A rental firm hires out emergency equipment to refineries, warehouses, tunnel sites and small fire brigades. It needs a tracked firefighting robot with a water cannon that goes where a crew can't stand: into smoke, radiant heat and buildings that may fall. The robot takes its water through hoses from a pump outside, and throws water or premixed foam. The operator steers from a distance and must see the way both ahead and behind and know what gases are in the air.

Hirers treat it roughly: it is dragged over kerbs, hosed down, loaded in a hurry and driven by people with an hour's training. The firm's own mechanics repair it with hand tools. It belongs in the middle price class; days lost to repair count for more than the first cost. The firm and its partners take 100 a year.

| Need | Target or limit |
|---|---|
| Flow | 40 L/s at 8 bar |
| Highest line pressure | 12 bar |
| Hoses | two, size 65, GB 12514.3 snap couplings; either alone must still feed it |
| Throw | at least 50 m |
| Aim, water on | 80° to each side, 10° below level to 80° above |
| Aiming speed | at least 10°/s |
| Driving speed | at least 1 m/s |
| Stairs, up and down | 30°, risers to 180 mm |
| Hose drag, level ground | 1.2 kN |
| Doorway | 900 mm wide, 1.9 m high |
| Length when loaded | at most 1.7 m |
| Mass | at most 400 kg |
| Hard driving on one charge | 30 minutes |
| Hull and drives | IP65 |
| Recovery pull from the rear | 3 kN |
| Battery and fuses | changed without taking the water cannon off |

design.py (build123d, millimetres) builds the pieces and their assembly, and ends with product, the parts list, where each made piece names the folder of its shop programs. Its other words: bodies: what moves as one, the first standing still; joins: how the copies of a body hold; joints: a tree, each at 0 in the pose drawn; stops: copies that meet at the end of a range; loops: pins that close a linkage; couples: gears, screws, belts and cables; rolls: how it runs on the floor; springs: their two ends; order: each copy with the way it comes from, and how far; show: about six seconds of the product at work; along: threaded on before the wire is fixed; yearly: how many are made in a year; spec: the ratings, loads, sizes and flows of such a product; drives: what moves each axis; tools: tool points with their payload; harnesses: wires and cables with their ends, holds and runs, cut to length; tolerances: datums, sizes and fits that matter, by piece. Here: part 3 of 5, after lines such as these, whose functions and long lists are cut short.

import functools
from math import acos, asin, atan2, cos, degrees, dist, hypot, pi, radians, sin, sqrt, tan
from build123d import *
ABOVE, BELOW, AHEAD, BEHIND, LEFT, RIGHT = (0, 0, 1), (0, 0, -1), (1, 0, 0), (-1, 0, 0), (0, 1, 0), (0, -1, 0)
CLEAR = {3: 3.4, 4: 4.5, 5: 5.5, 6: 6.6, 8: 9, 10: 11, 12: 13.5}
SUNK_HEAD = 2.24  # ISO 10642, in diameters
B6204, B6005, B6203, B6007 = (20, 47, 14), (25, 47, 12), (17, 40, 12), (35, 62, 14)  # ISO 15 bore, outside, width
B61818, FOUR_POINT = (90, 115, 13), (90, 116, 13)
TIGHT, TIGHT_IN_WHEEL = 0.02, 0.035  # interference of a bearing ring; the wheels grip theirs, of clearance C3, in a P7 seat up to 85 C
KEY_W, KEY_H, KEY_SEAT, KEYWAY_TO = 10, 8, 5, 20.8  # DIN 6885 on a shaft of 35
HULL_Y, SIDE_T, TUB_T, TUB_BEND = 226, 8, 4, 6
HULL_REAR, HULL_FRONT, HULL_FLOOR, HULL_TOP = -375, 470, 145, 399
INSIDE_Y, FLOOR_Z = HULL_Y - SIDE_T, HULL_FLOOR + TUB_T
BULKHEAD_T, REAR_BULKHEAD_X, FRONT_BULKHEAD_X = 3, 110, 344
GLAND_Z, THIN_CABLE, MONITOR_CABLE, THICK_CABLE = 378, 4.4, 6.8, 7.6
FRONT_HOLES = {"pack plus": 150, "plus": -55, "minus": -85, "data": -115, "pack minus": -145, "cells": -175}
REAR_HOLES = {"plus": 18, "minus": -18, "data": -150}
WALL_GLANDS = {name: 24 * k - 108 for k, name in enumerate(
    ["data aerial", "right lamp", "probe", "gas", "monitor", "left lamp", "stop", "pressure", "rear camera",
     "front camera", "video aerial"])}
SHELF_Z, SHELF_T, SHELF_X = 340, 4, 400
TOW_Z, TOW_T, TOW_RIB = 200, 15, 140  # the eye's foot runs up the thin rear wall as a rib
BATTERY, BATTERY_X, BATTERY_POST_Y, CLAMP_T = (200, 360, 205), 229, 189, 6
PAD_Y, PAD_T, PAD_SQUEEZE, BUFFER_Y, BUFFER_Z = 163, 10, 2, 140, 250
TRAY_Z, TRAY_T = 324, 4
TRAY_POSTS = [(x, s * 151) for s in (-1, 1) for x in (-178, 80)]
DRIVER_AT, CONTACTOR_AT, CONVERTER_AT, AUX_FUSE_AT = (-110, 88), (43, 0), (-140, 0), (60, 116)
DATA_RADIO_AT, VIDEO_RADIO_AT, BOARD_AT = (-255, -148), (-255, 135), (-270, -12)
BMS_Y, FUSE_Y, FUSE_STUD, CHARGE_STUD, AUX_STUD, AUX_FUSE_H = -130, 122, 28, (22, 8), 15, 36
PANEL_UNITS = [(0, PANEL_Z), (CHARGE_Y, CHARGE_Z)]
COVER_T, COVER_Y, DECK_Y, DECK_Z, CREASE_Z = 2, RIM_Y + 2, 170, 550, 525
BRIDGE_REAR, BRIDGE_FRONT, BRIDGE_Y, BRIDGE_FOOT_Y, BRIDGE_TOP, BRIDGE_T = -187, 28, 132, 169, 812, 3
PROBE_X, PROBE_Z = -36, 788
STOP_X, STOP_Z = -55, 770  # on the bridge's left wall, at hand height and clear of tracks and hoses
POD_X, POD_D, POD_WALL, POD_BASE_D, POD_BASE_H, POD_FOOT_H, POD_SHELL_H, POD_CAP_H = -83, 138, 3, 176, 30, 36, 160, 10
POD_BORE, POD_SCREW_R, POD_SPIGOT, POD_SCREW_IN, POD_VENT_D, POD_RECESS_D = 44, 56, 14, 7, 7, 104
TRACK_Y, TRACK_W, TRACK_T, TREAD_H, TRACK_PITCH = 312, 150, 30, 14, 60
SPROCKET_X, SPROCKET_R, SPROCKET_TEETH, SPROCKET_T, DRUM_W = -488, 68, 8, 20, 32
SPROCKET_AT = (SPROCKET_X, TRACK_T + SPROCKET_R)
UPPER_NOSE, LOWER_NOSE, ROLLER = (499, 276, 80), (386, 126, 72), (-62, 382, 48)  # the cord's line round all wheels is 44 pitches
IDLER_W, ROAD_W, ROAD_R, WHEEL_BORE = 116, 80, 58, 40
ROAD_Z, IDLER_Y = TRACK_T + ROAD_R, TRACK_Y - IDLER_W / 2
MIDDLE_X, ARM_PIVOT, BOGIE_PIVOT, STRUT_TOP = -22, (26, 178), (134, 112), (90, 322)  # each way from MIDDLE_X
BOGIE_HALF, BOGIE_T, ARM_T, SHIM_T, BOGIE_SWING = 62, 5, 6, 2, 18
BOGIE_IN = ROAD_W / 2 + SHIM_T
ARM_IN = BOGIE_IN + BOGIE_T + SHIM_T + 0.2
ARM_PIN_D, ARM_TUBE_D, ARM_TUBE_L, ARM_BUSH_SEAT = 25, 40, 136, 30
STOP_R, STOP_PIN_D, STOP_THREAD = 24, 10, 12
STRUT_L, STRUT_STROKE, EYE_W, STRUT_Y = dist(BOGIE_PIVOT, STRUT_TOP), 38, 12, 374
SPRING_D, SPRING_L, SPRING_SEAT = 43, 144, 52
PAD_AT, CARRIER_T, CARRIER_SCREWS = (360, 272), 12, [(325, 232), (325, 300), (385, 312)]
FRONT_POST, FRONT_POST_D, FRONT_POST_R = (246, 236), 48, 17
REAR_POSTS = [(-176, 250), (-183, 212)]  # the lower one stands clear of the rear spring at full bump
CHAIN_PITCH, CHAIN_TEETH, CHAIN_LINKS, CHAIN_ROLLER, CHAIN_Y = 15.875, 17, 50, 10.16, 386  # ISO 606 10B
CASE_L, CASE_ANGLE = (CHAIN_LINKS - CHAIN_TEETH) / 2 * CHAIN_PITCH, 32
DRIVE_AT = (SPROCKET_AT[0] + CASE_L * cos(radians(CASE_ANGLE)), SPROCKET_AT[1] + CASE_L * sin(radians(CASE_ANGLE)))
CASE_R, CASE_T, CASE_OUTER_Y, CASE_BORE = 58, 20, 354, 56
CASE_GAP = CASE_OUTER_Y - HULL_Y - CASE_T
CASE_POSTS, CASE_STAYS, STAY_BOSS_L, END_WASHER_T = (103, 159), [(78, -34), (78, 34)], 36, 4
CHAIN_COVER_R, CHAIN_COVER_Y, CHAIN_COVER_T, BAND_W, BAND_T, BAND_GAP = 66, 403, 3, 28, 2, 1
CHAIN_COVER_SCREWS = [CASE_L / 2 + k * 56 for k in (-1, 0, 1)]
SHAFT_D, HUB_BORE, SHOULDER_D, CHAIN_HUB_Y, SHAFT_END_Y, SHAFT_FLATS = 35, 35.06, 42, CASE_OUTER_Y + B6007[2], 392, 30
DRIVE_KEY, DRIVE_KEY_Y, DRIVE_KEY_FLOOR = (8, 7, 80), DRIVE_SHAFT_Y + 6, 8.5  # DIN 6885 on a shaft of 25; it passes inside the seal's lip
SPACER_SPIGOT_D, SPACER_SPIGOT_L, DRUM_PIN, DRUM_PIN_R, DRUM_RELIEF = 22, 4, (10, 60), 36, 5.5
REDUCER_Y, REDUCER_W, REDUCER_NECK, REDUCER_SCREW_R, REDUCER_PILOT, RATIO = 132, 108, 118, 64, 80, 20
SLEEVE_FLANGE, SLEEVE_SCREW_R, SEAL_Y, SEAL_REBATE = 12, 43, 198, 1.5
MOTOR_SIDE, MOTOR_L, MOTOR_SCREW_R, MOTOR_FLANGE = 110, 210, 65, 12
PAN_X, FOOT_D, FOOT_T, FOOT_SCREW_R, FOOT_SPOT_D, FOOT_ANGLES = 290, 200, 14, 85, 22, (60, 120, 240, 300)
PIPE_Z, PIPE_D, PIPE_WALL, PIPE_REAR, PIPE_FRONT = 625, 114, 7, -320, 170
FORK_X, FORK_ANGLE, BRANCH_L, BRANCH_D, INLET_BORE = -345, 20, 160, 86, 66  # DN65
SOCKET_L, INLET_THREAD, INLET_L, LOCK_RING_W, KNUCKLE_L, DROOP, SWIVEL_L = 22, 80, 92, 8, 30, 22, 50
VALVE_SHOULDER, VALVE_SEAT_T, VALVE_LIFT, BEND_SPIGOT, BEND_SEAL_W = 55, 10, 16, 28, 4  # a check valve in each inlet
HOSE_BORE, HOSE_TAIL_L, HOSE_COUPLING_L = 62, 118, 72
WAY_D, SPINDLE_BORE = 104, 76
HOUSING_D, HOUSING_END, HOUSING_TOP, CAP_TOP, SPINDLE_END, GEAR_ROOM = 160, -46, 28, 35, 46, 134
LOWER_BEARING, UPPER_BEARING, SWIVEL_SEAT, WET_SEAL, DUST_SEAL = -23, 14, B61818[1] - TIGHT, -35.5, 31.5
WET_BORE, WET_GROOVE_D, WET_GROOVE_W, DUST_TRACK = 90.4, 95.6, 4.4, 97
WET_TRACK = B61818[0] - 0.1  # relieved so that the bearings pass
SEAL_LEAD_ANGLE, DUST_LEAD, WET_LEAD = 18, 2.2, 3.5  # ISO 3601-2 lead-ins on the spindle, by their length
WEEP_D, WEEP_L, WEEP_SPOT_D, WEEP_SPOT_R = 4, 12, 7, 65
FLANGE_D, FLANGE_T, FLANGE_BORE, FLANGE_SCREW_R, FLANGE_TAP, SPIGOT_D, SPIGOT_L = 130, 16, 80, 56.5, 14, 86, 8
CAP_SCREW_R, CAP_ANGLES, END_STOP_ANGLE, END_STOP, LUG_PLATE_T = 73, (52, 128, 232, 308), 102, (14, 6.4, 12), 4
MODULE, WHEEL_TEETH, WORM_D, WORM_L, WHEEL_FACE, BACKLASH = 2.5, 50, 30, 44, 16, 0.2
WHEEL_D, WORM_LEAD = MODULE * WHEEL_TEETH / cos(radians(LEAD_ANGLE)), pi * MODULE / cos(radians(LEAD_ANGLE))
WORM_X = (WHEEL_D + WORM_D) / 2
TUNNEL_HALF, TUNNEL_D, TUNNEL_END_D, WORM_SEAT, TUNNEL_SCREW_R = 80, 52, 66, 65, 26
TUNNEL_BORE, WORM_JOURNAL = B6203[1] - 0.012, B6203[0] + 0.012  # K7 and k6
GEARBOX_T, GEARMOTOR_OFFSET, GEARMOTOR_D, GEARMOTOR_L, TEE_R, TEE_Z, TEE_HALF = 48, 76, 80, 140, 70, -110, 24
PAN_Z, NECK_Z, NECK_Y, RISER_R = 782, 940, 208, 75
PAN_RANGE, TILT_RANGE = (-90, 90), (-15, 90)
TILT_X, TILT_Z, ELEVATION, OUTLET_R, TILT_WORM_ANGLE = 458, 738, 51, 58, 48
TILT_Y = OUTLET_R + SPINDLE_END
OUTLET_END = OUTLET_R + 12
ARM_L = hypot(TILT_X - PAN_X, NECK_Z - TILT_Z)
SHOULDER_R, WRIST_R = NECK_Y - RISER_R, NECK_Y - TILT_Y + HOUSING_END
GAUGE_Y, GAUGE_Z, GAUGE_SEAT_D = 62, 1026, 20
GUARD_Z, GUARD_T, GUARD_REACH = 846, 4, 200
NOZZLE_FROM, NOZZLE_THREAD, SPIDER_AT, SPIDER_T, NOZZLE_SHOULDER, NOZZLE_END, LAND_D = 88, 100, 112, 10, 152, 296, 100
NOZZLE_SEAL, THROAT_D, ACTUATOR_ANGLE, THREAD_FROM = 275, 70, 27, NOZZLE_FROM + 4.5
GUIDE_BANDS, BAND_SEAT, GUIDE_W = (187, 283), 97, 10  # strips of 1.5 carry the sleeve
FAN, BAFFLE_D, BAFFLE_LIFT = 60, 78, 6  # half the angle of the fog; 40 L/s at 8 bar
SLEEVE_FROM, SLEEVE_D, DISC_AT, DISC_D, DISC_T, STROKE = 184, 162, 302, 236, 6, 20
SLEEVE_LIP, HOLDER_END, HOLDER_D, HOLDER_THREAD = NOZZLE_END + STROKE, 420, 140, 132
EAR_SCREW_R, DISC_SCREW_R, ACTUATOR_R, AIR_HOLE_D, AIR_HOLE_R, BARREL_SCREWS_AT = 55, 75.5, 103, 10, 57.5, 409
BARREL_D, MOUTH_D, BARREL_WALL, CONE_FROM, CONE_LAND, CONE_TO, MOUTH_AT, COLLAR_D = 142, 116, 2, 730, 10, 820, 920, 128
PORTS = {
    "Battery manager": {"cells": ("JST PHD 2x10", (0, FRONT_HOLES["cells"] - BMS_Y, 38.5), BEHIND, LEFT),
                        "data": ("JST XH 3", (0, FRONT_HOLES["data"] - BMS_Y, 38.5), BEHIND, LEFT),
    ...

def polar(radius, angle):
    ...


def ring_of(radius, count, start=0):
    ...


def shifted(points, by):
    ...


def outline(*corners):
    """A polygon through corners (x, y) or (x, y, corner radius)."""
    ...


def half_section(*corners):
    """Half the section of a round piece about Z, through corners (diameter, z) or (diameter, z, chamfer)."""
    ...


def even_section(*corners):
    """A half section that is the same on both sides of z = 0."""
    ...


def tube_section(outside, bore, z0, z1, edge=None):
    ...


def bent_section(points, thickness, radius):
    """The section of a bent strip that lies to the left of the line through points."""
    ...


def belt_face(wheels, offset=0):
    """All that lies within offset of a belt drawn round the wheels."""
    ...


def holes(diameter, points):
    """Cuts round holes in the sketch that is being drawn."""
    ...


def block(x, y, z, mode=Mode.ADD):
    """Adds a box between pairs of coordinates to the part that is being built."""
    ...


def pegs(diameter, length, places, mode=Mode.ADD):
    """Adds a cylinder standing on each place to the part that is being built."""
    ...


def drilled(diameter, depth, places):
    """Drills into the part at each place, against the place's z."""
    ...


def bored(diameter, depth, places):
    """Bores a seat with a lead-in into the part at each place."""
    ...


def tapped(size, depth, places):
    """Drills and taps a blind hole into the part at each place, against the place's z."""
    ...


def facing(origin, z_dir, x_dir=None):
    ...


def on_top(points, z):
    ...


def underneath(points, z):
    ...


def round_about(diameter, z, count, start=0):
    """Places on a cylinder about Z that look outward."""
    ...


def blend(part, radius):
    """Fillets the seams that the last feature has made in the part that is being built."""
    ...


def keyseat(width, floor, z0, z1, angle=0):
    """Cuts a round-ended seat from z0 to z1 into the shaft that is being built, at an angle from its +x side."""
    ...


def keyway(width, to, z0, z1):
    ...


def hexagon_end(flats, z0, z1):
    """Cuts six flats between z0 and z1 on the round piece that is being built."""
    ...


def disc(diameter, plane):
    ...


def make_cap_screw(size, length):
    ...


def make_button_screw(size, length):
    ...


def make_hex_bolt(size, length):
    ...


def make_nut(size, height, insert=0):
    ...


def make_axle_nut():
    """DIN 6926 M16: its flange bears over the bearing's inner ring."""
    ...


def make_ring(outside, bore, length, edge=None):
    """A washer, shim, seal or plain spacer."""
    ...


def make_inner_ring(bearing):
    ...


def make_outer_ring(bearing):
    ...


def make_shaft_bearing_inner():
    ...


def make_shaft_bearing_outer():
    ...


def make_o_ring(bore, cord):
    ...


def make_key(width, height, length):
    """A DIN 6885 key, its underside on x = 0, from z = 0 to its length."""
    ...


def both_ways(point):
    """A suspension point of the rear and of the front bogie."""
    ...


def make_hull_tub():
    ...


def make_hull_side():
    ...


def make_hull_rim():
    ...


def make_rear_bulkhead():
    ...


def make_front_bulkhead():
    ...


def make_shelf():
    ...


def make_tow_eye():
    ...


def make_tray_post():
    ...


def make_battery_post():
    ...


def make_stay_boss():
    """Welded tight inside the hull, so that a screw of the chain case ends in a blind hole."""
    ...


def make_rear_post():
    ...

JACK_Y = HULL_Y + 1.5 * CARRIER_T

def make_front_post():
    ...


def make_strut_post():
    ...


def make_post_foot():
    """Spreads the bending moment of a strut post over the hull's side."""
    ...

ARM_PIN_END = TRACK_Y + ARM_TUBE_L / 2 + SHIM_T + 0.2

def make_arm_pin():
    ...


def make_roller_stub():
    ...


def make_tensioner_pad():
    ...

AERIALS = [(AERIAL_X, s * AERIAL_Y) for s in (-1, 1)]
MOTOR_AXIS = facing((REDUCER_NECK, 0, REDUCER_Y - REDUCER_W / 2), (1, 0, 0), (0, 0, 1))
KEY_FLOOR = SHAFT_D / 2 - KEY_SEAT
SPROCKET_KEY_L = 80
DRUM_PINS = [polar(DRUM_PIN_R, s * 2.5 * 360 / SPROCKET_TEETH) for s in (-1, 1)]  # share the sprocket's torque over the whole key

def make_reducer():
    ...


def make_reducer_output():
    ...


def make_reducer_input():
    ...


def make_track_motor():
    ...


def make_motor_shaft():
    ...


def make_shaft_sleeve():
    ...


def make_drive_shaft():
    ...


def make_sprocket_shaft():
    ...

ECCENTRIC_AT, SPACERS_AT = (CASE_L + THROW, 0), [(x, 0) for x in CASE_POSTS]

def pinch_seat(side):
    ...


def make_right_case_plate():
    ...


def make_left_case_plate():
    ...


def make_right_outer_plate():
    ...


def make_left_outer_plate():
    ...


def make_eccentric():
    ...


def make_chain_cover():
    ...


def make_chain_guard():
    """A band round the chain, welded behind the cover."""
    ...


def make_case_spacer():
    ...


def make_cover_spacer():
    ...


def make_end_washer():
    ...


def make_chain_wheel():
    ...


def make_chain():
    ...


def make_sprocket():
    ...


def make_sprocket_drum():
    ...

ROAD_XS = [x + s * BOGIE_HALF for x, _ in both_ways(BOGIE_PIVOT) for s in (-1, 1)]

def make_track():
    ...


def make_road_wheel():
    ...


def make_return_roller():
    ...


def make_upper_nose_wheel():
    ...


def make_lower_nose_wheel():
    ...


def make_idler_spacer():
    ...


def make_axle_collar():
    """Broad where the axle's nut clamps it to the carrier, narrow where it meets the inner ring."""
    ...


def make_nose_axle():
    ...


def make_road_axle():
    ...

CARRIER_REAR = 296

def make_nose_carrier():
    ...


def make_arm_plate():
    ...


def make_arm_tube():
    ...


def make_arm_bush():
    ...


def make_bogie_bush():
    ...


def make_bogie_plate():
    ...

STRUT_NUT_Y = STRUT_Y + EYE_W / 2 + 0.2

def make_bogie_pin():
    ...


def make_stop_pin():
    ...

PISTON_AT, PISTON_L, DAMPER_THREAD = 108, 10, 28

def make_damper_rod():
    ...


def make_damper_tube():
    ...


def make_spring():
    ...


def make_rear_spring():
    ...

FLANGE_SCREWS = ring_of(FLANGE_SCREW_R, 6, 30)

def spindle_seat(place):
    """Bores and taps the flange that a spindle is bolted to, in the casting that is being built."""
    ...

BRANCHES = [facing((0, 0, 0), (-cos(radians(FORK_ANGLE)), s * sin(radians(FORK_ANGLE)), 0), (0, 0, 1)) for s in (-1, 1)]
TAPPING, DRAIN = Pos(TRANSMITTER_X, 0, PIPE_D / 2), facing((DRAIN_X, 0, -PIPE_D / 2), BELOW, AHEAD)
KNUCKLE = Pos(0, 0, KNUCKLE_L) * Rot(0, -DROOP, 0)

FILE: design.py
# ---------------------------------------------------------------- swivel, the same for pan and tilt

TUNNEL_ENDS = [facing((WORM_X, TUNNEL_HALF, 0), (0, 1, 0), (1, 0, 0)),
               facing((WORM_X, -TUNNEL_HALF, 0), (0, -1, 0), (1, 0, 0)) * Rot(0, 0, -60)]
TUNNEL_SCREWS = ring_of(TUNNEL_SCREW_R, 3, 60)
CAP_SCREWS = [polar(CAP_SCREW_R, angle) for angle in CAP_ANGLES]
END_STOPS = [polar(CAP_SCREW_R, s * END_STOP_ANGLE) for s in (-1, 1)]
WEEP = round_about(2 * WEEP_SPOT_R, LOWER_BEARING - 3, 1, 90 + TILT_WORM_ANGLE)[0]  # drains a leak before the bearings
WHEEL_FROM, WHEEL_OUTSIDE = LOWER_BEARING + B61818[2], 132
WHEEL_KEY_FROM, WHEEL_KEY_L, WHEEL_KEY_FLOOR, WHEEL_KEYWAY_TO = WHEEL_FROM + 1, 22, 41.5, 47.8  # two keys 6 x 6, as the spindle's wall is thin
LUG_PLATE_Z, SPIGOT_SEAL = SPINDLE_END - LUG_PLATE_T, SPINDLE_END + 3.5
WORM_KEY_FROM, WORM_KEY_L, WORM_KEY_FLOOR = 90, 20, 3.5  # DIN 6885, 4 x 4
KNOB_FROM, KNOB_L, KNOB_BORE, KNOB_SCREW = TUNNEL_HALF + 12, 34, 25, 9
KNOB_GRIP, KNOB_FLATS, FLUTE_D, FLUTE_L, FLUTES = 26, 24, 12, 20, ring_of(24.5, 6, 30)  # a spanner raises the barrel


def tunnel_body(stock=0):
    half = [(TUNNEL_D, TUNNEL_HALF - 28), (TUNNEL_END_D, TUNNEL_HALF - 19), (TUNNEL_END_D, TUNNEL_HALF + stock),
            (0, TUNNEL_HALF + 1.5 * stock)]
    axis = Plane((WORM_X, 0, 0), (1, 0, 0), (0, 1, 0))
    with BuildPart() as part:
        revolve(axis * even_section(*half), Axis(axis.origin, axis.z_dir))
    return part.part


def housing_body(stock=0):
    """The cast outside of the housing, with its draft from the worm's plane and stock on the faces that are cut."""
    ends = [(WAY_D - stock / 2, HOUSING_END - stock), (HOUSING_D - 2 - 2 * stock / HOUSING_TOP, HOUSING_TOP + stock)]
    with BuildPart() as part:
        revolve(half_section((0, ends[0][1]), ends[0], (WAY_D + 4, HOUSING_END + 8), (HOUSING_D - 2, -20), (HOUSING_D, 0),
                             ends[1], (0, ends[1][1])))
        add(tunnel_body(stock))
    return part.part


def housing_bore(stock=0):
    """The half section of the room inside the housing, with stock on the faces that are finished after welding."""
    wet, seat, room, shoulder = WET_BORE - 2 * stock, SWIVEL_SEAT - 2 * stock, GEAR_ROOM - 2 * stock, LOWER_BEARING + stock
    return half_section((0, HOUSING_END), (wet, HOUSING_END), (wet, -29, 1 + stock), (108, -29), (108, shoulder), (seat, shoulder),
                        (seat, WHEEL_FROM, 0.5 + stock), (room, WHEEL_FROM), (room, HOUSING_TOP - 0.5 - stock),
                        (GEAR_ROOM + 1, HOUSING_TOP), (0, HOUSING_TOP))


@functools.cache
def make_swivel_housing():
    with BuildPart() as part:
        add(housing_body())
        revolve(housing_bore(), mode=Mode.SUBTRACT)
        drilled(WET_GROOVE_D, WET_GROOVE_W, [Pos(0, 0, WET_SEAL + WET_GROOVE_W / 2)])
        bored(TUNNEL_BORE, TUNNEL_HALF + 1, TUNNEL_ENDS)
        tapped(5, 13, [end * p for end in TUNNEL_ENDS for p in on_top(TUNNEL_SCREWS, 0)])
        tapped(6, 18, on_top(CAP_SCREWS + END_STOPS, HOUSING_TOP))
        pegs(WEEP_SPOT_D, HOUSING_D / 2 - WEEP_SPOT_R, [WEEP], Mode.SUBTRACT)
        drilled(WEEP_D, WEEP_L, [WEEP])
    return part.part


@functools.cache
def make_swivel_cap():
    bore, seat = FOUR_POINT[1] - TIGHT, UPPER_BEARING + FOUR_POINT[2]
    with BuildPart() as part:
        revolve(half_section((bore, UPPER_BEARING, 0.5), (GEAR_ROOM - 0.06, UPPER_BEARING, 1), (GEAR_ROOM - 0.06, HOUSING_TOP),
                             (HOUSING_D - 2, HOUSING_TOP), (HOUSING_D - 2, CAP_TOP, 0.5), (97.4, CAP_TOP),
                             (97.4, DUST_SEAL + 1.5), (100.3, DUST_SEAL + 1.5), (100.3, DUST_SEAL - 1.5), (97.4, DUST_SEAL - 1.5),
                             (97.4, seat + 1), (108, seat + 1), (108, seat), (bore, seat)))
        drilled(CLEAR[6], CAP_TOP - HOUSING_TOP, on_top(CAP_SCREWS + END_STOPS, CAP_TOP))
    return part.part


@functools.cache
def make_spindle():
    """Bolted on by its flange, so that no weld draws its seats."""
    def lead_in(diameter, z, length):
        return (diameter - 2 * length * tan(radians(SEAL_LEAD_ANGLE)), z), (diameter, z + length)

    shoulder = UPPER_BEARING + FOUR_POINT[2]
    seat, tip, flange, spigot, end = B61818[0] + TIGHT, HOUSING_END + 3, CAP_TOP + 1, SPIGOT_D - 0.05, SPINDLE_END + SPIGOT_L
    with BuildPart() as part:
        revolve(half_section((SPINDLE_BORE, tip, 2), *lead_in(WET_TRACK, tip, WET_LEAD), (WET_TRACK, LOWER_BEARING - 6),
                             (seat, LOWER_BEARING - 4), (seat, LOWER_BEARING - 3.15),
                             (86.5, LOWER_BEARING - 3.15), (86.5, LOWER_BEARING), (seat, LOWER_BEARING),  # DIN 471 groove
                             (seat, shoulder), *lead_in(DUST_TRACK, shoulder, DUST_LEAD), (DUST_TRACK, flange), (FLANGE_D, flange, 0.5),
                             (FLANGE_D, LUG_PLATE_Z), (spigot, LUG_PLATE_Z), (spigot, SPIGOT_SEAL - 1.4), (82.9, SPIGOT_SEAL - 1.4),
                             (82.9, SPIGOT_SEAL + 1.4), (spigot, SPIGOT_SEAL + 1.4), (spigot, end, 0.5), (SPINDLE_BORE, end, 2)))
        for angle in (0, 180):
            keyseat(6, WHEEL_KEY_FLOOR, WHEEL_KEY_FROM, WHEEL_KEY_FROM + WHEEL_KEY_L, angle)
        with Locations(*underneath(FLANGE_SCREWS, flange)):
            CounterSinkHole(CLEAR[6] / 2, SUNK_HEAD * 3, LUG_PLATE_Z - flange, 90)
    return part.part


def lug_plate(middle, room, travel):
    """Lies under a spindle's flange; its lug, at the angle middle, fills what the travel leaves of the room between the end stops."""
    half, clear = (room - travel[1] + travel[0]) / 2, END_STOP[0] / 2 + 0.02
    lug = [Vector(reach, -s * clear).rotate(Axis.Z, middle + s * half) for s, reach in ((-1, 60), (-1, 79), (1, 79), (1, 60))]
    with BuildPart() as part:
        with BuildSketch():
            Circle(FLANGE_D / 2)
            add(outline(*[(p.X, p.Y, 2) for p in lug]))
            holes(SPIGOT_D + 0.5, [(0, 0)])
            holes(CLEAR[6], FLANGE_SCREWS)
        extrude(amount=LUG_PLATE_T)
    return part.part


def make_pan_lug_plate():
    return lug_plate(0, 2 * END_STOP_ANGLE, PAN_RANGE)


def make_tilt_lug_plate():
    return lug_plate(180 + sum(TILT_RANGE) / 2 - TILT_WORM_ANGLE, 360 - 2 * END_STOP_ANGLE, TILT_RANGE)


@functools.cache
def make_circlip():
    with BuildPart() as part:
        revolve(tube_section(98, 86.5, -3, 0))
        block((-60, 0), (-4, 4), (-3, 0), Mode.SUBTRACT)
    return part.part


def tooth_gap(z):
    """The gap on +x that the worm rolls out of the wheel, in a plane z from the worm's axis."""
    pitch_r, worm_r, slope, screw = WHEEL_D / 2, WORM_D / 2, tan(radians(20)), WORM_LEAD / (2 * pi)
    tip, root = (sqrt((worm_r + depth * MODULE) ** 2 - z ** 2) - worm_r for depth in (1, 1.25))

    def rolled(depth, side):
        reach = hypot(worm_r + depth, z)
        flank = side * (WORM_LEAD / 4 + BACKLASH / 2 - (reach - worm_r) * slope) + screw * asin(z / reach)
        contact = depth / (side * slope * (worm_r + depth) / reach + screw * z / reach ** 2)
        return Vector(pitch_r - depth, contact).rotate(Axis.Z, degrees((flank - contact) / pitch_r))

    flanks = [[rolled(tip - k * (tip + 1.6 * MODULE) / 4, side) for k in range(5)] for side in (-1, 1)]
    with BuildSketch(Plane.XY.offset(z)) as sketch:
        with BuildLine():
            for flank in flanks:
                Spline(flank)
            Polyline(flanks[0][0], *[flank[0].normalized() * (pitch_r - root) for flank in flanks], flanks[1][0])
            Line(flanks[0][-1], flanks[1][-1])
        make_face()
    return sketch.sketch


@functools.cache
def make_worm_wheel():
    """Throated, so that the worm bears along a line across each tooth."""
    bore, face = B61818[0] + 0.1, WHEEL_FACE / 2
    with BuildPart() as gap:
        loft([tooth_gap(k * (face + 0.5) / 2) for k in range(-2, 3)])
    with BuildPart() as part:
        revolve(half_section((bore, WHEEL_FROM, 0.5), (98, WHEEL_FROM), (102, -face), (WHEEL_OUTSIDE, -face), (WHEEL_OUTSIDE, face),
                             (110, face), (98, UPPER_BEARING), (bore, UPPER_BEARING, 0.5)))
        Torus(WORM_X, WORM_D / 2 - MODULE, mode=Mode.SUBTRACT)
        with PolarLocations(0, WHEEL_TEETH, 180 / WHEEL_TEETH):
            add(gap.part, mode=Mode.SUBTRACT)
        block((-WHEEL_KEYWAY_TO, WHEEL_KEYWAY_TO), (-3, 3), (WHEEL_FROM, UPPER_BEARING), Mode.SUBTRACT)
    return part.part


WORM_ROOT = WORM_D - 2.5 * MODULE
WORM_GAP = WORM_LEAD / 2 - 2.5 * MODULE * tan(radians(20))  # width of the groove at its root


def worm_section():
    return even_section((WORM_D + 2 * MODULE, WORM_L / 2, 2), (23, WORM_L / 2), (23, WORM_SEAT, 0.3), (WORM_JOURNAL, WORM_SEAT),
                        (WORM_JOURNAL, WORM_SEAT + B6203[2], 0.5), (11.97, WORM_SEAT + B6203[2]), (11.97, 114, 0.5), (0, 114))


@functools.cache
def make_worm():
    tip, flare, first = WORM_D / 2 + MODULE + 0.5, (2.25 * MODULE + 0.5) * tan(radians(20)), -4 * WORM_LEAD
    groove = outline((-WORM_ROOT / 2, -WORM_GAP / 2), (-WORM_ROOT / 2, WORM_GAP / 2), (-tip, WORM_GAP / 2 + flare),
                     (-tip, -WORM_GAP / 2 - flare))
    with BuildPart() as turn:
        sweep(Plane.XZ * groove, Rot(0, 0, 180) * Edge.make_helix(WORM_LEAD, WORM_LEAD, WORM_D / 2), is_frenet=True)
    with BuildPart() as part:
        revolve(worm_section())
        for k in range(8):
            add(Pos(0, 0, first + k * WORM_LEAD) * turn.part, mode=Mode.SUBTRACT)
        keyseat(4, WORM_KEY_FLOOR, WORM_KEY_FROM, WORM_KEY_FROM + WORM_KEY_L)
    return part.part


@functools.cache
def make_worm_cover():
    with BuildPart() as part:
        revolve(half_section((33, -3), (B6203[1] - 0.1, -3, 0.5), (B6203[1] - 0.1, 0), (TUNNEL_END_D, 0), (TUNNEL_END_D, 6, 1),
                             (22, 6, 0.3), (22, 1), (12.5, 1), (12.5, -1), (33, -1)))
        drilled(CLEAR[5], 6, on_top(TUNNEL_SCREWS, 6))
    return part.part


@functools.cache
def make_hand_knob():
    with BuildPart() as part:
        revolve(half_section((12, 0, 0.5), (44, 0, 1), (44, KNOB_GRIP, 2), (27, KNOB_GRIP), (27, KNOB_L, 1), (0, KNOB_L),
                             (0, KNOB_BORE + 4.5), (11.8, KNOB_BORE + 1), (11.8, KNOB_BORE), (12, KNOB_BORE)))
        hexagon_end(KNOB_FLATS, KNOB_GRIP, KNOB_L)
        drilled(FLUTE_D, FLUTE_L, on_top(FLUTES, KNOB_GRIP))
        drilled(6, 22, round_about(44, KNOB_SCREW, 1))
    return part.part

@functools.cache
def make_gearbox():
    with BuildPart() as part:
        with BuildSketch():
            add(outline((-34, -34, 30), (GEARMOTOR_OFFSET + 42, -44, 14), (GEARMOTOR_OFFSET + 42, 44, 14), (-34, 34, 30)))
            holes(CLEAR[5], TUNNEL_SCREWS)
        extrude(amount=GEARBOX_T)
        revolve(tube_section(B6203[1] - 0.1, 33, -3, 0))
        drilled(24.1, 41, underneath([(0, 0)], 1))
        drilled(17, 1, underneath([(0, 0)], 0))
    return part.part


@functools.cache
def make_gearbox_output():
    with BuildPart() as part:
        revolve(half_section((12, 1, 0.5), (24, 1), (24, 42), (0, 42), (0, 36), (12, 36)))
        keyway(4, 7.8, 1, 36)
    return part.part


@functools.cache
def make_gearmotor():
    with BuildPart() as part:
        revolve(half_section((0, 0), (GEARMOTOR_D - 4, 0), (GEARMOTOR_D - 4, 50 - GEARMOTOR_L), (GEARMOTOR_D, 48 - GEARMOTOR_L),
                             (GEARMOTOR_D, -GEARMOTOR_L), (0, -GEARMOTOR_L)))
        fillet(part.edges().sort_by(Axis.Z)[0], 8)
        pegs(16, 20, [facing(*place) * Rot(180, 0, 0) for _, *place in PORTS["Gearmotor"].values()])
    return part.part


def make_tee():
    with BuildPart() as part:
        pegs(21, TEE_R - 42, [facing((42, 0, TEE_Z), (1, 0, 0))])
        pegs(22, 2 * TEE_HALF, [facing(*PORTS["Pan tee"]["in"][1:]) * Rot(180, 0, 0)])
        chamfer(part.edges().filter_by(GeomType.CIRCLE).group_by(SortBy.RADIUS)[-1], 4)
        drilled(16, 10, [facing((42, 0, TEE_Z), (-1, 0, 0))])
    return part.part


# ---------------------------------------------------------------- monitor: each casting lies in its own XY plane

def bent_way(diameter, legs, past=0):
    """A round body from the origin along +x through legs: a length, or (radius,) for a quarter turn to the left."""
    here = Plane((-past, 0, 0), (0, 1, 0), (1, 0, 0))
    with BuildPart() as part:
        for leg in (leg for leg in (past, *legs, past) if leg):
            if isinstance(leg, tuple):
                centre = here.origin + here.x_dir * leg[0]
                revolve(disc(diameter, here), Axis(centre, (0, 0, 1)), 90)
                here = Plane(centre + here.z_dir * leg[0], -here.z_dir, here.x_dir)
            else:
                extrude(disc(diameter, here), leg)
                here = here.offset(leg)
    return part.part


RISER_FROM = PAN_Z - HOUSING_END
RISER_LEGS = (NECK_Z - RISER_R - RISER_FROM, (RISER_R,))
ARM_LEGS = ((SHOULDER_R,), ARM_L - SHOULDER_R - WRIST_R, (WRIST_R,))
OUTLET_LEGS, OUTLET_FLANGE = ((OUTLET_R,),), facing((0, 0, 0), BEHIND, LEFT)
GAUGE_PORT = facing((GAUGE_Z - RISER_FROM, GAUGE_Y, 0), (0, 1, 0))
DOME_Y, DOME_D, BOSS_D, BOSS_OUT = 38, 52, 44, 96


def knob_shape(diameter, length, place):
    """Adds a round-ended boss to the part that is being built."""
    section = outline((0, 0), (diameter / 2, 0), (diameter / 2, length, 0.4 * diameter), (0, length))
    revolve(place * (Plane.XZ * section), Axis(place))


def riser_body(wall=0, past=0):
    with BuildPart() as part:
        add(bent_way(WAY_D - 2 * wall, RISER_LEGS, past))
        knob_shape(DOME_D - 3 * wall, GAUGE_Z - NECK_Z + 36 - 1.5 * wall, facing((NECK_Z - RISER_FROM - 5, DOME_Y, 0), (1, 0, 0), (0, 1, 0)))
        blend(part, 3 if wall else 8)
    return part.part


def make_riser():
    with BuildPart() as part:
        add(riser_body())
        add(riser_body(PIPE_WALL, 1), mode=Mode.SUBTRACT)
        pegs(GAUGE_SEAT_D, 5, [GAUGE_PORT], Mode.SUBTRACT)
        drilled(12, GAUGE_Y - DOME_Y, [GAUGE_PORT])  # M12 x 1.5
    return part.part


def arm_body(wall=0, past=0):
    with BuildPart() as part:
        add(bent_way(WAY_D - 2 * wall, ARM_LEGS, past))
        knob_shape(BOSS_D - 2 * wall, BOSS_OUT + 30 - wall, facing((SHOULDER_R - 30, ARM_L + 4, 0), (1, 0, 0), (0, 0, 1)))
        blend(part, 3 if wall else 8)
    return part.part


def make_monitor_arm():
    with BuildPart() as part:
        add(arm_body())
        add(arm_body(PIPE_WALL, 1), mode=Mode.SUBTRACT)
    return part.part


def outlet_body():
    with BuildPart() as part:
        revolve(OUTLET_FLANGE * half_section((0, 0), (FLANGE_D, 0), (FLANGE_D, -FLANGE_T - 4), (0, -FLANGE_T - 8)), Axis.X)
        add(bent_way(WAY_D, OUTLET_LEGS))
        pegs(WAY_D, OUTLET_END - OUTLET_R, [facing((OUTLET_R, OUTLET_R, 0), LEFT, BEHIND)])
    return part.part


def make_outlet_elbow():
    with BuildPart() as part:
        add(outlet_body())
        add(bent_way(FLANGE_BORE, OUTLET_LEGS, OUTLET_R), mode=Mode.SUBTRACT)
        spindle_seat(OUTLET_FLANGE)
    return part.part


GUARD_CLIPS = [(-150, -30), (0, 112)]


def make_motor_guard():
    plan = outline((-GUARD_REACH, -62), (-20, -62, 6), (-20, 70, 6), (26, 70, 6), (26, 130, 10), (-110, 130, 20), (-170, 50, 10),
                   (-GUARD_REACH, 50))
    with BuildPart() as part:
        extrude(Plane.XZ * bent_section([(30, GUARD_T), (-GUARD_REACH, GUARD_T), (-GUARD_REACH, -62)], GUARD_T, 6), 140, both=True)
        extrude(plan, 70, both=True, mode=Mode.INTERSECT)
        drilled(WAY_D, GUARD_T, [Pos(0, 0, GUARD_T)])
        drilled(4, GUARD_T, on_top(shifted(GUARD_CLIPS, (12, 0)), GUARD_T))
    return part.part


@functools.cache
def make_cable_clip():
    with BuildPart() as part:
        with BuildSketch(Plane.XZ):
            add(outline((-6, 0), (18, 0), (18, 3), (6, 3), (6, 12, 5), (-6, 12, 5)))
            holes(MONITOR_CABLE + 0.2, [(0, 6)])
        extrude(amount=6, both=True)
        drilled(CLEAR[4], 3, [Pos(12, 0, 3)])
    return part.part


def make_gauge():
    with BuildPart() as part:
        revolve(half_section((0, -9), (12, -9), (12, 0), (19, 0), (19, 8), (36, 10), (36, 50), (42, 52), (42, 90, 2), (36, 90),
                             (36, 88), (0, 88)))
    return part.part


# ---------------------------------------------------------------- nozzle and barrel: z runs along the jet

EAR_SCREWS, AIR_HOLES = ring_of(EAR_SCREW_R, 8, 22.5), ring_of(AIR_HOLE_R, 24)


def make_outlet_socket():
    with BuildPart() as part:
        revolve(half_section((84, OUTLET_END, 0.5), (WAY_D, OUTLET_END), (WAY_D, NOZZLE_FROM - 11), (118, NOZZLE_FROM - 8),
                             (118, NOZZLE_FROM - 0.5, 0.5), (NOZZLE_THREAD - 3, NOZZLE_FROM - 0.5), (NOZZLE_THREAD - 3, NOZZLE_FROM + 4),
                             (NOZZLE_THREAD, NOZZLE_FROM + 4), (NOZZLE_THREAD, SPIDER_AT, 1.5), (84, SPIDER_AT, 0.5)))
    return part.part


def on_fan(diameter):
    """Where the cone of the nozzle's mouth has that diameter."""
    return NOZZLE_END - (THROAT_D + 16 - diameter) / 2 / tan(radians(FAN))


def make_nozzle_body():
    seat, land = SPIDER_AT + SPIDER_T, LAND_D - 0.6
    with BuildPart() as part:
        revolve(half_section((NOZZLE_THREAD, THREAD_FROM), (102.6, THREAD_FROM), (102.6, NOZZLE_FROM, 0.8),
                             (120, NOZZLE_FROM, 1), (120, NOZZLE_SHOULDER, 0.5), (land, NOZZLE_SHOULDER), (land, NOZZLE_END, 1),
                             (THROAT_D + 16, NOZZLE_END), (THROAT_D, on_fan(THROAT_D)), (THROAT_D, NOZZLE_SHOULDER + 10), (84, seat),
                             (NOZZLE_THREAD + 1, seat), (NOZZLE_THREAD + 1, seat - 5), (NOZZLE_THREAD, seat - 5)))
        revolve(tube_section(LAND_D, 93.8, NOZZLE_SEAL - WET_GROOVE_W / 2, NOZZLE_SEAL + WET_GROOVE_W / 2), mode=Mode.SUBTRACT)
        for z in GUIDE_BANDS:
            revolve(tube_section(LAND_D, BAND_SEAT, z, z + GUIDE_W), mode=Mode.SUBTRACT)
        # The ear's holes are marked off with the body tight on its own socket, so that the actuator passes between riser and gearbox
        tapped(4, 10, on_top(EAR_SCREWS, NOZZLE_SHOULDER))
    return part.part


def make_spider():
    with BuildPart() as part:
        with BuildSketch() as sketch:
            Circle(48.7)
            Circle(42, mode=Mode.SUBTRACT)
            Circle(13)
            with PolarLocations(27, 4, 45):
                Rectangle(36, 9)
            fillet([v for v in sketch.vertices() if hypot(v.X, v.Y) < 45 and abs(v.Y) > 1], 3)
            Circle(6.2, mode=Mode.SUBTRACT)
        extrude(amount=SPIDER_T)
    return part.part


def make_baffle():
    seat, lip = SPIDER_AT + SPIDER_T, on_fan(BAFFLE_D) + BAFFLE_LIFT
    with BuildPart() as part:
        revolve(half_section((0, SPIDER_AT - 18), (12, SPIDER_AT - 18, 1), (12, seat - 4), (9.5, seat - 4), (9.5, seat), (20, seat),
                             (20, on_fan(20) + BAFFLE_LIFT), (BAFFLE_D, lip), (BAFFLE_D, NOZZLE_END + 8, 1), (0, NOZZLE_END + 8)))
    return part.part


def make_actuator_ear():
    with BuildPart() as part:
        with BuildSketch():
            add(belt_face([(0, 0, 62), (ACTUATOR_R, 0, 19)]))
            holes(LAND_D + 0.6, [(0, 0)])
            holes(CLEAR[4], EAR_SCREWS)
            holes(CLEAR[8], [(ACTUATOR_R, 0)])
        extrude(amount=DISC_T)
    return part.part


def make_spray_sleeve():
    neck = HOLDER_THREAD - 3
    with BuildPart() as part:
        revolve(half_section((LAND_D, SLEEVE_FROM, 1.5), (SLEEVE_D, SLEEVE_FROM, 3), (SLEEVE_D, DISC_AT, 0.5), (neck, DISC_AT),
                             (neck, DISC_AT + 3), (HOLDER_THREAD, DISC_AT + 3), (HOLDER_THREAD, SLEEVE_LIP, 1.5), (LAND_D, SLEEVE_LIP, 0.5)))
        tapped(4, 10, on_top(ring_of(DISC_SCREW_R, 6, 30), DISC_AT))
        # Air for the foam comes in behind the fan of water
        drilled(AIR_HOLE_D, SLEEVE_LIP - SLEEVE_FROM, on_top(AIR_HOLES, SLEEVE_LIP))
    return part.part


def make_barrel_holder():
    relief = SLEEVE_LIP + 4
    with BuildPart() as part:
        revolve(half_section((HOLDER_THREAD, DISC_AT, 1), (HOLDER_D, DISC_AT, 0.5), (HOLDER_D, HOLDER_END, 0.5), (COLLAR_D, HOLDER_END, 0.5),
                             (COLLAR_D, relief), (HOLDER_THREAD + 1, relief), (HOLDER_THREAD + 1, SLEEVE_LIP), (HOLDER_THREAD, SLEEVE_LIP)))
        drilled(CLEAR[5], 8, round_about(HOLDER_D, BARREL_SCREWS_AT, 10))
    return part.part


def make_sleeve_disc():
    with BuildPart() as part:
        with BuildSketch():
            Circle(DISC_D / 2)
            holes(HOLDER_D + 0.6, [(0, 0)])
            holes(CLEAR[4], ring_of(DISC_SCREW_R, 6, 30))
            holes(CLEAR[8], [(ACTUATOR_R, 0)])
        extrude(amount=DISC_T)
    return part.part


CLEVIS_W, CLEVIS_H = 34, 20
ACTUATOR_TOP = DISC_AT - CLEVIS_H - STROKE - 2


def clevis(z):
    """Adds a clevis block with its cross pin, from z upward, to the end of the actuator that is being built."""
    with BuildSketch(Plane.XY.offset(z)) as plan:
        RectangleRounded(CLEVIS_W, CLEVIS_W + 2, 5)
    extrude(plan.sketch, CLEVIS_H)
    pegs(9, CLEVIS_W + 6, [facing((0, -CLEVIS_W / 2 - 3, z + CLEVIS_H / 2), LEFT)])


def make_actuator():
    foot, top = NOZZLE_SHOULDER + DISC_T, ACTUATOR_TOP
    with BuildPart() as part:
        revolve(half_section((0, foot), (33, foot), (33, top, 1), (16.1, top), (16.1, top - 20), (22.1, top - 20),
                             (22.1, top - 50 - STROKE), (0, top - 50 - STROKE)))
        clevis(foot)
        drilled(8, 14, underneath([(0, 0)], foot))
    return part.part


def make_actuator_rod():
    nut = ACTUATOR_TOP - 20
    with BuildPart() as part:
        revolve(half_section((0, nut - 30), (22, nut - 30), (22, nut), (16, nut), (16, DISC_AT), (0, DISC_AT)))
        clevis(DISC_AT - CLEVIS_H)
        drilled(8, 14, [Pos(0, 0, DISC_AT)])
    return part.part


BARREL_FROM = HOLDER_END + 6


def make_barrel_collar():
    with BuildPart() as part:
        revolve(half_section((COLLAR_D - 12, HOLDER_END - 20, 5), (COLLAR_D - 0.1, HOLDER_END - 20, 0.4), (COLLAR_D - 0.1, HOLDER_END),
                             (BARREL_D, HOLDER_END), (BARREL_D, BARREL_FROM), (BARREL_D - 2 * BARREL_WALL, BARREL_FROM),
                             (COLLAR_D - 12, HOLDER_END + 2)))
        drilled(5, 8, round_about(COLLAR_D, BARREL_SCREWS_AT, 10))
    return part.part


def make_barrel_tube():
    return make_ring(BARREL_D, BARREL_D - 2 * BARREL_WALL, CONE_FROM - BARREL_FROM)


def make_barrel_cone():
    length, wall = CONE_TO - CONE_FROM, 2 * BARREL_WALL
    with BuildPart() as part:
        revolve(half_section((BARREL_D - wall, 0), (BARREL_D, 0), (BARREL_D, CONE_LAND), (MOUTH_D, length), (MOUTH_D - wall, length),
                             (BARREL_D - wall, CONE_LAND)))
    return part.part


def make_barrel_mouth():
    return make_ring(MOUTH_D, MOUTH_D - 2 * BARREL_WALL, MOUTH_AT - CONE_TO)


# ---------------------------------------------------------------- places

SIDES = (-1, 1)  # right, left
FLIP = Rot(180, 0, 0)


def up(z):
    return Pos(0, 0, z)


def outward(side, at, y=0, angle=0):
    """A place at x and z on one side, its z pointing away from the middle plane."""
    return facing((at[0], side * y, at[1]), (0, side, 0), (cos(radians(angle)), 0, sin(radians(angle))))


def both_sides(points, y=0, angle=0):
    return [outward(side, at, y, angle) for side in SIDES for at in points]


def upright(y, thickness=0):
    """The places of a plate drawn in side view, right and left, whose inner face is y from the middle plane."""
    return [Pos(0, -y, 0) * Rot(90, 0, 0), Pos(0, y + thickness, 0) * Rot(90, 0, 0)]


def crosswise(x, z):
    return facing((x, 0, z), (1, 0, 0), (0, 1, 0))


def paired(places, z):
    """Two places, z to each side of each of the given ones and looking away from it."""
    return [place * turn * up(z) for place in places for turn in (FLIP, Pos())]


DRIVES = both_sides([DRIVE_AT])
DRIVE_SHAFTS = both_sides([DRIVE_AT], angle=180)
SPROCKETS = both_sides([SPROCKET_AT])
SHAFTS = [place for pair in zip(DRIVE_SHAFTS, SPROCKETS) for place in pair]
MOTORS = [place * MOTOR_AXIS for place in DRIVES]
CASES = both_sides([DRIVE_AT], angle=180 + CASE_ANGLE)
CASE_PLATES = [case * place for case in CASES for place in (up(HULL_Y), up(CASE_OUTER_Y + CASE_T) * FLIP)]
PINCHES = [plate * pinch_seat(side) for plate, side in zip(CASE_PLATES, (1, -1, -1, 1))]  # all slits face downward
SHAFT_BEARINGS = [shaft * up(y) for shaft in SHAFTS for y in (HULL_Y + CASE_T - B6007[2], CASE_OUTER_Y)]
IDLERS = both_sides([UPPER_NOSE, LOWER_NOSE, ROLLER], TRACK_Y)
ROAD_WHEELS = both_sides([(x, ROAD_Z) for x in ROAD_XS], TRACK_Y)
IDLER_BEARINGS, WHEEL_BEARINGS = paired(IDLERS, IDLER_W / 2 - B6005[2]), paired(ROAD_WHEELS, ROAD_W / 2 - B6204[2])
ARMS = both_sides(both_ways(ARM_PIVOT), TRACK_Y)
BOGIES = both_sides(both_ways(BOGIE_PIVOT), TRACK_Y)
WAYS = (-1, 1, -1, 1)  # rear, front, on each side
STRUTS = [facing((low[0], side * STRUT_Y, low[1]), (top[0] - low[0], 0, top[1] - low[1]), (top[1] - low[1], 0, low[0] - top[0]))
          for side in SIDES for low, top in zip(both_ways(BOGIE_PIVOT), both_ways(STRUT_TOP))]
JACK_L = 90
JACKS = [facing((CARRIER_REAR - JACK_L, side * JACK_Y, FRONT_POST[1]), (-1, 0, 0), (0, 0, 1)) for side in SIDES]
INLETS = [Pos(FORK_X, 0, PIPE_Z) * branch * up(BRANCH_L) for branch in BRANCHES]
BENDS = [inlet * up(SOCKET_L + INLET_L + LOCK_RING_W) for inlet in INLETS]
VALVES = [inlet * up(SOCKET_L + VALVE_SHOULDER + 2.5) for inlet in INLETS]
HOSE_COUPLINGS = [bend * KNUCKLE * up(SWIVEL_L + HOSE_TAIL_L) for bend in BENDS]
HOSE_GASKETS = [place for inlet, valve, bend in zip(INLETS, VALVES, BENDS)
                for place in (inlet * up(SOCKET_L + 19.5), valve * up(-2.5), bend * KNUCKLE * up(SWIVEL_L + 19.5))]
PAN = facing((PAN_X, 0, PAN_Z), (0, 0, -1), (-1, 0, 0))
TILT = outward(1, (TILT_X, TILT_Z), -TILT_Y, TILT_WORM_ANGLE)
SWIVELS = [PAN, TILT]
WORMS = [swivel * facing((WORM_X, 0, 0), (0, way, 0), (1, 0, 0)) for swivel, way in zip(SWIVELS, (1, -1))]
SPINDLES = [PAN, TILT * Rot(0, 0, TILT_WORM_ANGLE - ELEVATION)]
WORM_SHAFTS = [WORMS[0], WORMS[1] * Rot(0, 0, WHEEL_TEETH * (TILT_WORM_ANGLE - ELEVATION))]
GEARBOXES = [PAN * TUNNEL_ENDS[0], TILT * TUNNEL_ENDS[1]]
WORM_COVERS = [PAN * TUNNEL_ENDS[1], TILT * TUNNEL_ENDS[0]]
GEARMOTORS = [box * Pos(GEARMOTOR_OFFSET, 0) * Rot(0, 0, turn) for box, turn in zip(GEARBOXES, (-120, 30))]
KNOBS = [worm * FLIP * up(KNOB_FROM) * Rot(0, 0, -90) for worm in WORMS]
JET_WAY = Vector(1, 0, 0).rotate(Axis.Y, -ELEVATION)
ARM_WAY = Vector(TILT_X - PAN_X, 0, TILT_Z - NECK_Z).normalized()
JET = facing((TILT_X, 0, TILT_Z), JET_WAY, JET_WAY.rotate(Axis.Y, -90)) * Rot(0, 0, ACTUATOR_ANGLE)
RISER = facing((PAN_X, 0, RISER_FROM), (1, 0, 0), (0, 0, 1))
GUARD = Pos(PAN_X, 0, GUARD_Z)
POD = Pos(POD_X, 0, BRIDGE_TOP + POD_BASE_H)
POD_TOP = POD * up(POD_FOOT_H + POD_SHELL_H)
PROBE = outward(-1, (PROBE_X, PROBE_Z), BRIDGE_Y)
AERIAL_FEET = on_top(AERIALS, DECK_Z + BRIDGE_T)
ISOLATOR, CHARGE = (facing((HULL_FRONT, *at), AHEAD, LEFT) for at in PANEL_UNITS)
MANAGER, DETECTOR = Pos(SHELF_X, BMS_Y, SHELF_Z), POD * up(POD_FOOT_H + POD_SPIGOT)
CONTACTOR, CONVERTER, AUX_FUSE, DATA_RADIO, VIDEO_RADIO = on_top([CONTACTOR_AT, CONVERTER_AT, AUX_FUSE_AT, DATA_RADIO_AT, VIDEO_RADIO_AT], TRAY_Z)
STOP, TRANSMITTER = facing((STOP_X, BRIDGE_Y, STOP_Z), LEFT, ABOVE), up(PIPE_Z) * TAPPING
BUSHINGS = ([facing((FRONT_BULKHEAD_X, y, GLAND_Z), (-1, 0, 0), (0, 0, 1)) for y in FRONT_HOLES.values()]
            + [facing((REAR_BULKHEAD_X + BULKHEAD_T, y, GLAND_Z), (1, 0, 0), (0, 0, 1)) for y in REAR_HOLES.values()])
BUFFERS = [facing((x, s * BUFFER_Y, BUFFER_Z), way) for x, way in ((REAR_BULKHEAD_X + BULKHEAD_T, AHEAD), (FRONT_BULKHEAD_X, BEHIND))
           for s in SIDES]
GLANDS = {name: facing((HULL_REAR, y, GLAND_Z), (-1, 0, 0), (0, 0, 1)) for name, y in WALL_GLANDS.items()}
THIN_CABLES = [name for name in GLANDS if name != "monitor"]

if __name__ == "__main__":
    assembly = Compound(children=[
        Pos() * make_hull_tub(),  # Hull tub-1
        *[p * make_hull_side() for p in upright(INSIDE_Y, SIDE_T)],  # Hull side
        up(HULL_TOP) * make_hull_rim(),  # Hull rim-1
        crosswise(REAR_BULKHEAD_X, FLOOR_Z) * make_rear_bulkhead(),  # Rear bulkhead-1
        crosswise(FRONT_BULKHEAD_X, FLOOR_Z) * make_front_bulkhead(),  # Front bulkhead-1
        up(SHELF_Z - SHELF_T) * make_shelf(),  # Shelf-1
        outward(-1, (HULL_REAR, TOW_Z), -TOW_T / 2) * make_tow_eye(),  # Tow eye-1
        *[p * make_tray_post() for p in on_top(TRAY_POSTS, FLOOR_Z)],  # Tray post
        *[Pos(BATTERY_X, s * BATTERY_POST_Y, FLOOR_Z) * make_battery_post() for s in SIDES],  # Battery post
        *[p * make_rear_post() for p in both_sides(REAR_POSTS, HULL_Y)],  # Rear post
        *[p * make_front_post() for p in both_sides([FRONT_POST], HULL_Y)],  # Front post
        *[p * make_strut_post() for p in both_sides(both_ways(STRUT_TOP), HULL_Y)],  # Strut post
        *[p * make_post_foot() for p in both_sides(both_ways(STRUT_TOP), HULL_Y)],  # Post foot
        *[c * p * make_stay_boss() for c in CASES for p in on_top(CASE_STAYS, INSIDE_Y - STAY_BOSS_L)],  # Stay boss
        *[p * make_arm_pin() for p in both_sides(both_ways(ARM_PIVOT), HULL_Y)],  # Arm pin
        *[p * make_roller_stub() for p in both_sides([ROLLER], HULL_Y)],  # Roller stub
        *[p * make_tensioner_pad() for p in upright(HULL_Y, CARRIER_T)],  # Tensioner pad

        *[p * make_reducer() for p in DRIVES],  # Reducer
        *[p * make_reducer_output() for p in DRIVE_SHAFTS],  # Reducer output
        *[p * make_reducer_input() for p in MOTORS],  # Reducer input
        *[p * make_track_motor() for p in MOTORS],  # Track motor
        *[p * make_motor_shaft() for p in MOTORS],  # Motor shaft
        *[m * p * make_cap_screw(8, 25) for m in MOTORS for p in on_top(ring_of(MOTOR_SCREW_R, 4, 45), MOTOR_FLANGE)],  # Motor screw
        *[p * make_shaft_sleeve() for p in DRIVES],  # Shaft sleeve
        *[p * up(SEAL_Y) * make_ring(52, SHAFT_D - 0.4, 7, 0.5) for p in DRIVES],  # Shaft seal
        *[p * up(INSIDE_Y - SEAL_REBATE / 2) * make_o_ring(96.5, 2) for p in DRIVES],  # Hull seal
        *[d * p * make_cap_screw(8, 25) for d in DRIVES for p in on_top(ring_of(REDUCER_SCREW_R, 4, 45), REDUCER_Y + SLEEVE_FLANGE)],  # Reducer screw
        CASE_PLATES[0] * make_right_case_plate(),  # Right case plate-1
        CASE_PLATES[2] * make_left_case_plate(),  # Left case plate-1
        *[d * p * make_cap_screw(8, 45) for d in DRIVES for p in on_top(ring_of(SLEEVE_SCREW_R, 6), HULL_Y + CASE_T)],  # Sleeve screw
        *[c * p * make_cap_screw(10, 45) for c in CASES for p in on_top(CASE_STAYS, HULL_Y + CASE_T)],  # Stay screw
        *[p * make_shaft_bearing_inner() for p in SHAFT_BEARINGS],  # Shaft bearing inner
        *[p * make_shaft_bearing_outer() for p in SHAFT_BEARINGS],  # Shaft bearing outer
        *[p * make_drive_shaft() for p in DRIVE_SHAFTS],  # Drive shaft
        *[p * Pos(DRIVE_KEY_FLOOR, 0, DRIVE_KEY_Y) * make_key(*DRIVE_KEY) for p in DRIVE_SHAFTS],  # Drive key
        *[p * make_sprocket_shaft() for p in SPROCKETS],  # Sprocket shaft
        *[p * Pos(KEY_FLOOR, 0, TRACK_Y - SPROCKET_KEY_L / 2) * make_key(KEY_W, KEY_H, SPROCKET_KEY_L) for p in SPROCKETS],  # Sprocket key
        *[p * up(TRACK_Y - SPROCKET_T / 2) * make_sprocket() for p in SPROCKETS],  # Sprocket
        *[p * make_sprocket_drum() for p in paired(both_sides([SPROCKET_AT], TRACK_Y), SPROCKET_T / 2)],  # Sprocket drum
        *[s * p * make_ring(DRUM_PIN[0], 0, DRUM_PIN[1], 1) for s in SPROCKETS for p in on_top(DRUM_PINS, TRACK_Y - DRUM_PIN[1] / 2)],  # Drum pin
        *[c * p * make_case_spacer() for c in CASES for p in on_top(SPACERS_AT, CASE_OUTER_Y - CASE_GAP / 2)],  # Case spacer
        CASE_PLATES[1] * make_right_outer_plate(),  # Right outer plate-1
        CASE_PLATES[3] * make_left_outer_plate(),  # Left outer plate-1
        *[p * Pos(*ECCENTRIC_AT, CASE_T) * FLIP * make_eccentric() for p in CASE_PLATES],  # Eccentric
        *[p * make_cap_screw(6, 30) for p in PINCHES],  # Pinch screw
        *[c * p * make_ring(24, 13, 2.5) for c in CASES for p in on_top(SPACERS_AT, CASE_OUTER_Y + CASE_T)],  # Case washer
        *[c * p * make_cap_screw(12, 150) for c in CASES for p in on_top(SPACERS_AT, CASE_OUTER_Y + CASE_T + 2.5)],  # Case screw
        *[p * make_chain_wheel() for p in SHAFTS],  # Chain wheel
        *[p * up(SHAFT_END_Y) * make_end_washer() for p in SHAFTS],  # End washer
        *[p * up(SHAFT_END_Y + END_WASHER_T) * make_button_screw(10, 20) for p in SHAFTS],  # End screw
        *[p * make_chain() for p in upright(CHAIN_Y)],  # Chain
        *[c * Pos(x, 0, CASE_OUTER_Y + CASE_T) * make_cover_spacer() for c in CASES for x in CHAIN_COVER_SCREWS],  # Cover spacer
        *[c * up(CHAIN_COVER_Y) * make_chain_cover() for c in CASES],  # Chain cover
        *[c * up(CHAIN_COVER_Y - BAND_W) * make_chain_guard() for c in CASES],  # Chain guard
        *[c * Pos(x, 0, CHAIN_COVER_Y + CHAIN_COVER_T) * make_button_screw(8, 50) for c in CASES for x in CHAIN_COVER_SCREWS],  # Chain cover screw

        *[p * make_track() for p in upright(TRACK_Y)],  # Track
        *[p * make_nose_carrier() for p in upright(HULL_Y + CARRIER_T, CARRIER_T)],  # Nose carrier
        *[p * make_ring(20, 10.5, 2) for p in both_sides(CARRIER_SCREWS, HULL_Y + 2 * CARRIER_T)],  # Carrier washer
        *[p * make_cap_screw(10, 25) for p in both_sides(CARRIER_SCREWS, HULL_Y + 2 * CARRIER_T + 2)],  # Carrier screw
        *[p * make_hex_bolt(10, JACK_L) for p in JACKS],  # Jack screw
        *[facing((FRONT_POST[0] + 15, s * JACK_Y, FRONT_POST[1]), AHEAD, ABOVE) * make_nut(10, 5) for s in SIDES],  # Jack nut
        *[p * make_nose_axle() for p in both_sides([UPPER_NOSE, LOWER_NOSE], HULL_Y + CARRIER_T)],  # Nose axle
        *[p * make_axle_collar() for p in both_sides([UPPER_NOSE, LOWER_NOSE], HULL_Y + 2 * CARRIER_T)],  # Axle collar
        *[p * make_upper_nose_wheel() for p in IDLERS[0::3]],  # Upper nose wheel
        *[p * make_lower_nose_wheel() for p in IDLERS[1::3]],  # Lower nose wheel
        *[p * make_return_roller() for p in IDLERS[2::3]],  # Return roller
        *[p * up(B6005[2] - IDLER_W / 2) * make_idler_spacer() for p in IDLERS],  # Idler spacer
        *[p * up(IDLER_W / 2) * make_ring(30, 17, 3) for p in IDLERS],  # Axle washer
        *[p * up(IDLER_W / 2 + 3) * make_axle_nut() for p in IDLERS],  # Axle nut
        *[p * make_inner_ring(B6005) for p in IDLER_BEARINGS],  # Idler bearing inner
        *[p * make_outer_ring(B6005) for p in IDLER_BEARINGS],  # Idler bearing outer
        *[p * make_inner_ring(B6204) for p in WHEEL_BEARINGS],  # Wheel bearing inner
        *[p * make_outer_ring(B6204) for p in WHEEL_BEARINGS],  # Wheel bearing outer
        *[p * make_road_wheel() for p in ROAD_WHEELS],  # Road wheel
        *[p * make_road_axle() for p in ROAD_WHEELS],  # Road axle
        *[p * make_ring(28, 20, SHIM_T) for p in paired(ROAD_WHEELS, ROAD_W / 2)],  # Axle shim
        *[p * make_button_screw(8, 16) for p in paired(ROAD_WHEELS, BOGIE_IN + BOGIE_T)],  # Axle screw

        *[Pos(p.position) * Rot(90, 0, 0) * make_bogie_plate() for p in paired(BOGIES, BOGIE_IN + BOGIE_T / 2)],  # Bogie plate
        *[p * make_bogie_bush() for p in paired(BOGIES, BOGIE_IN + BOGIE_T)],  # Bogie bush
        *[p * make_bogie_pin() for p in BOGIES],  # Bogie pin
        *[p * make_arm_tube() for p in ARMS],  # Arm tube
        *[facing(p.position, (0, -way, 0), (way, 0, 0)) * make_arm_plate() for arm, way in zip(ARMS, WAYS) for p in paired([arm], ARM_IN + ARM_T / 2)],  # Arm plate
        *[p * make_arm_bush() for p in paired(ARMS, ARM_TUBE_L / 2)],  # Arm bush
        *[up(-STOP_R) * p * make_stop_pin() for p in paired(BOGIES, ARM_IN + ARM_T)],  # Stop pin
        *[p * make_ring(34, 11, 3) for p in both_sides(both_ways(ARM_PIVOT), ARM_PIN_END)],  # Arm washer
        *[p * make_button_screw(10, 20) for p in both_sides(both_ways(ARM_PIVOT), ARM_PIN_END + 3)],  # Arm screw
        *[p * make_damper_rod() for p in STRUTS],  # Damper rod
        *[p * make_damper_tube() for p in STRUTS],  # Damper tube
        *[p * up(SPRING_SEAT) * make_spring() for p in STRUTS[1::2]],  # Spring
        *[p * up(SPRING_SEAT) * make_rear_spring() for p in STRUTS[::2]],  # Rear spring
        *[p * up(SPRING_SEAT + SPRING_L) * make_ring(SPRING_D, DAMPER_THREAD, 6, 0.5) for p in STRUTS],  # Preload ring
        *[p * make_nut(10, 8.4, 3) for p in both_sides(both_ways(BOGIE_PIVOT), STRUT_NUT_Y)],  # Bogie nut
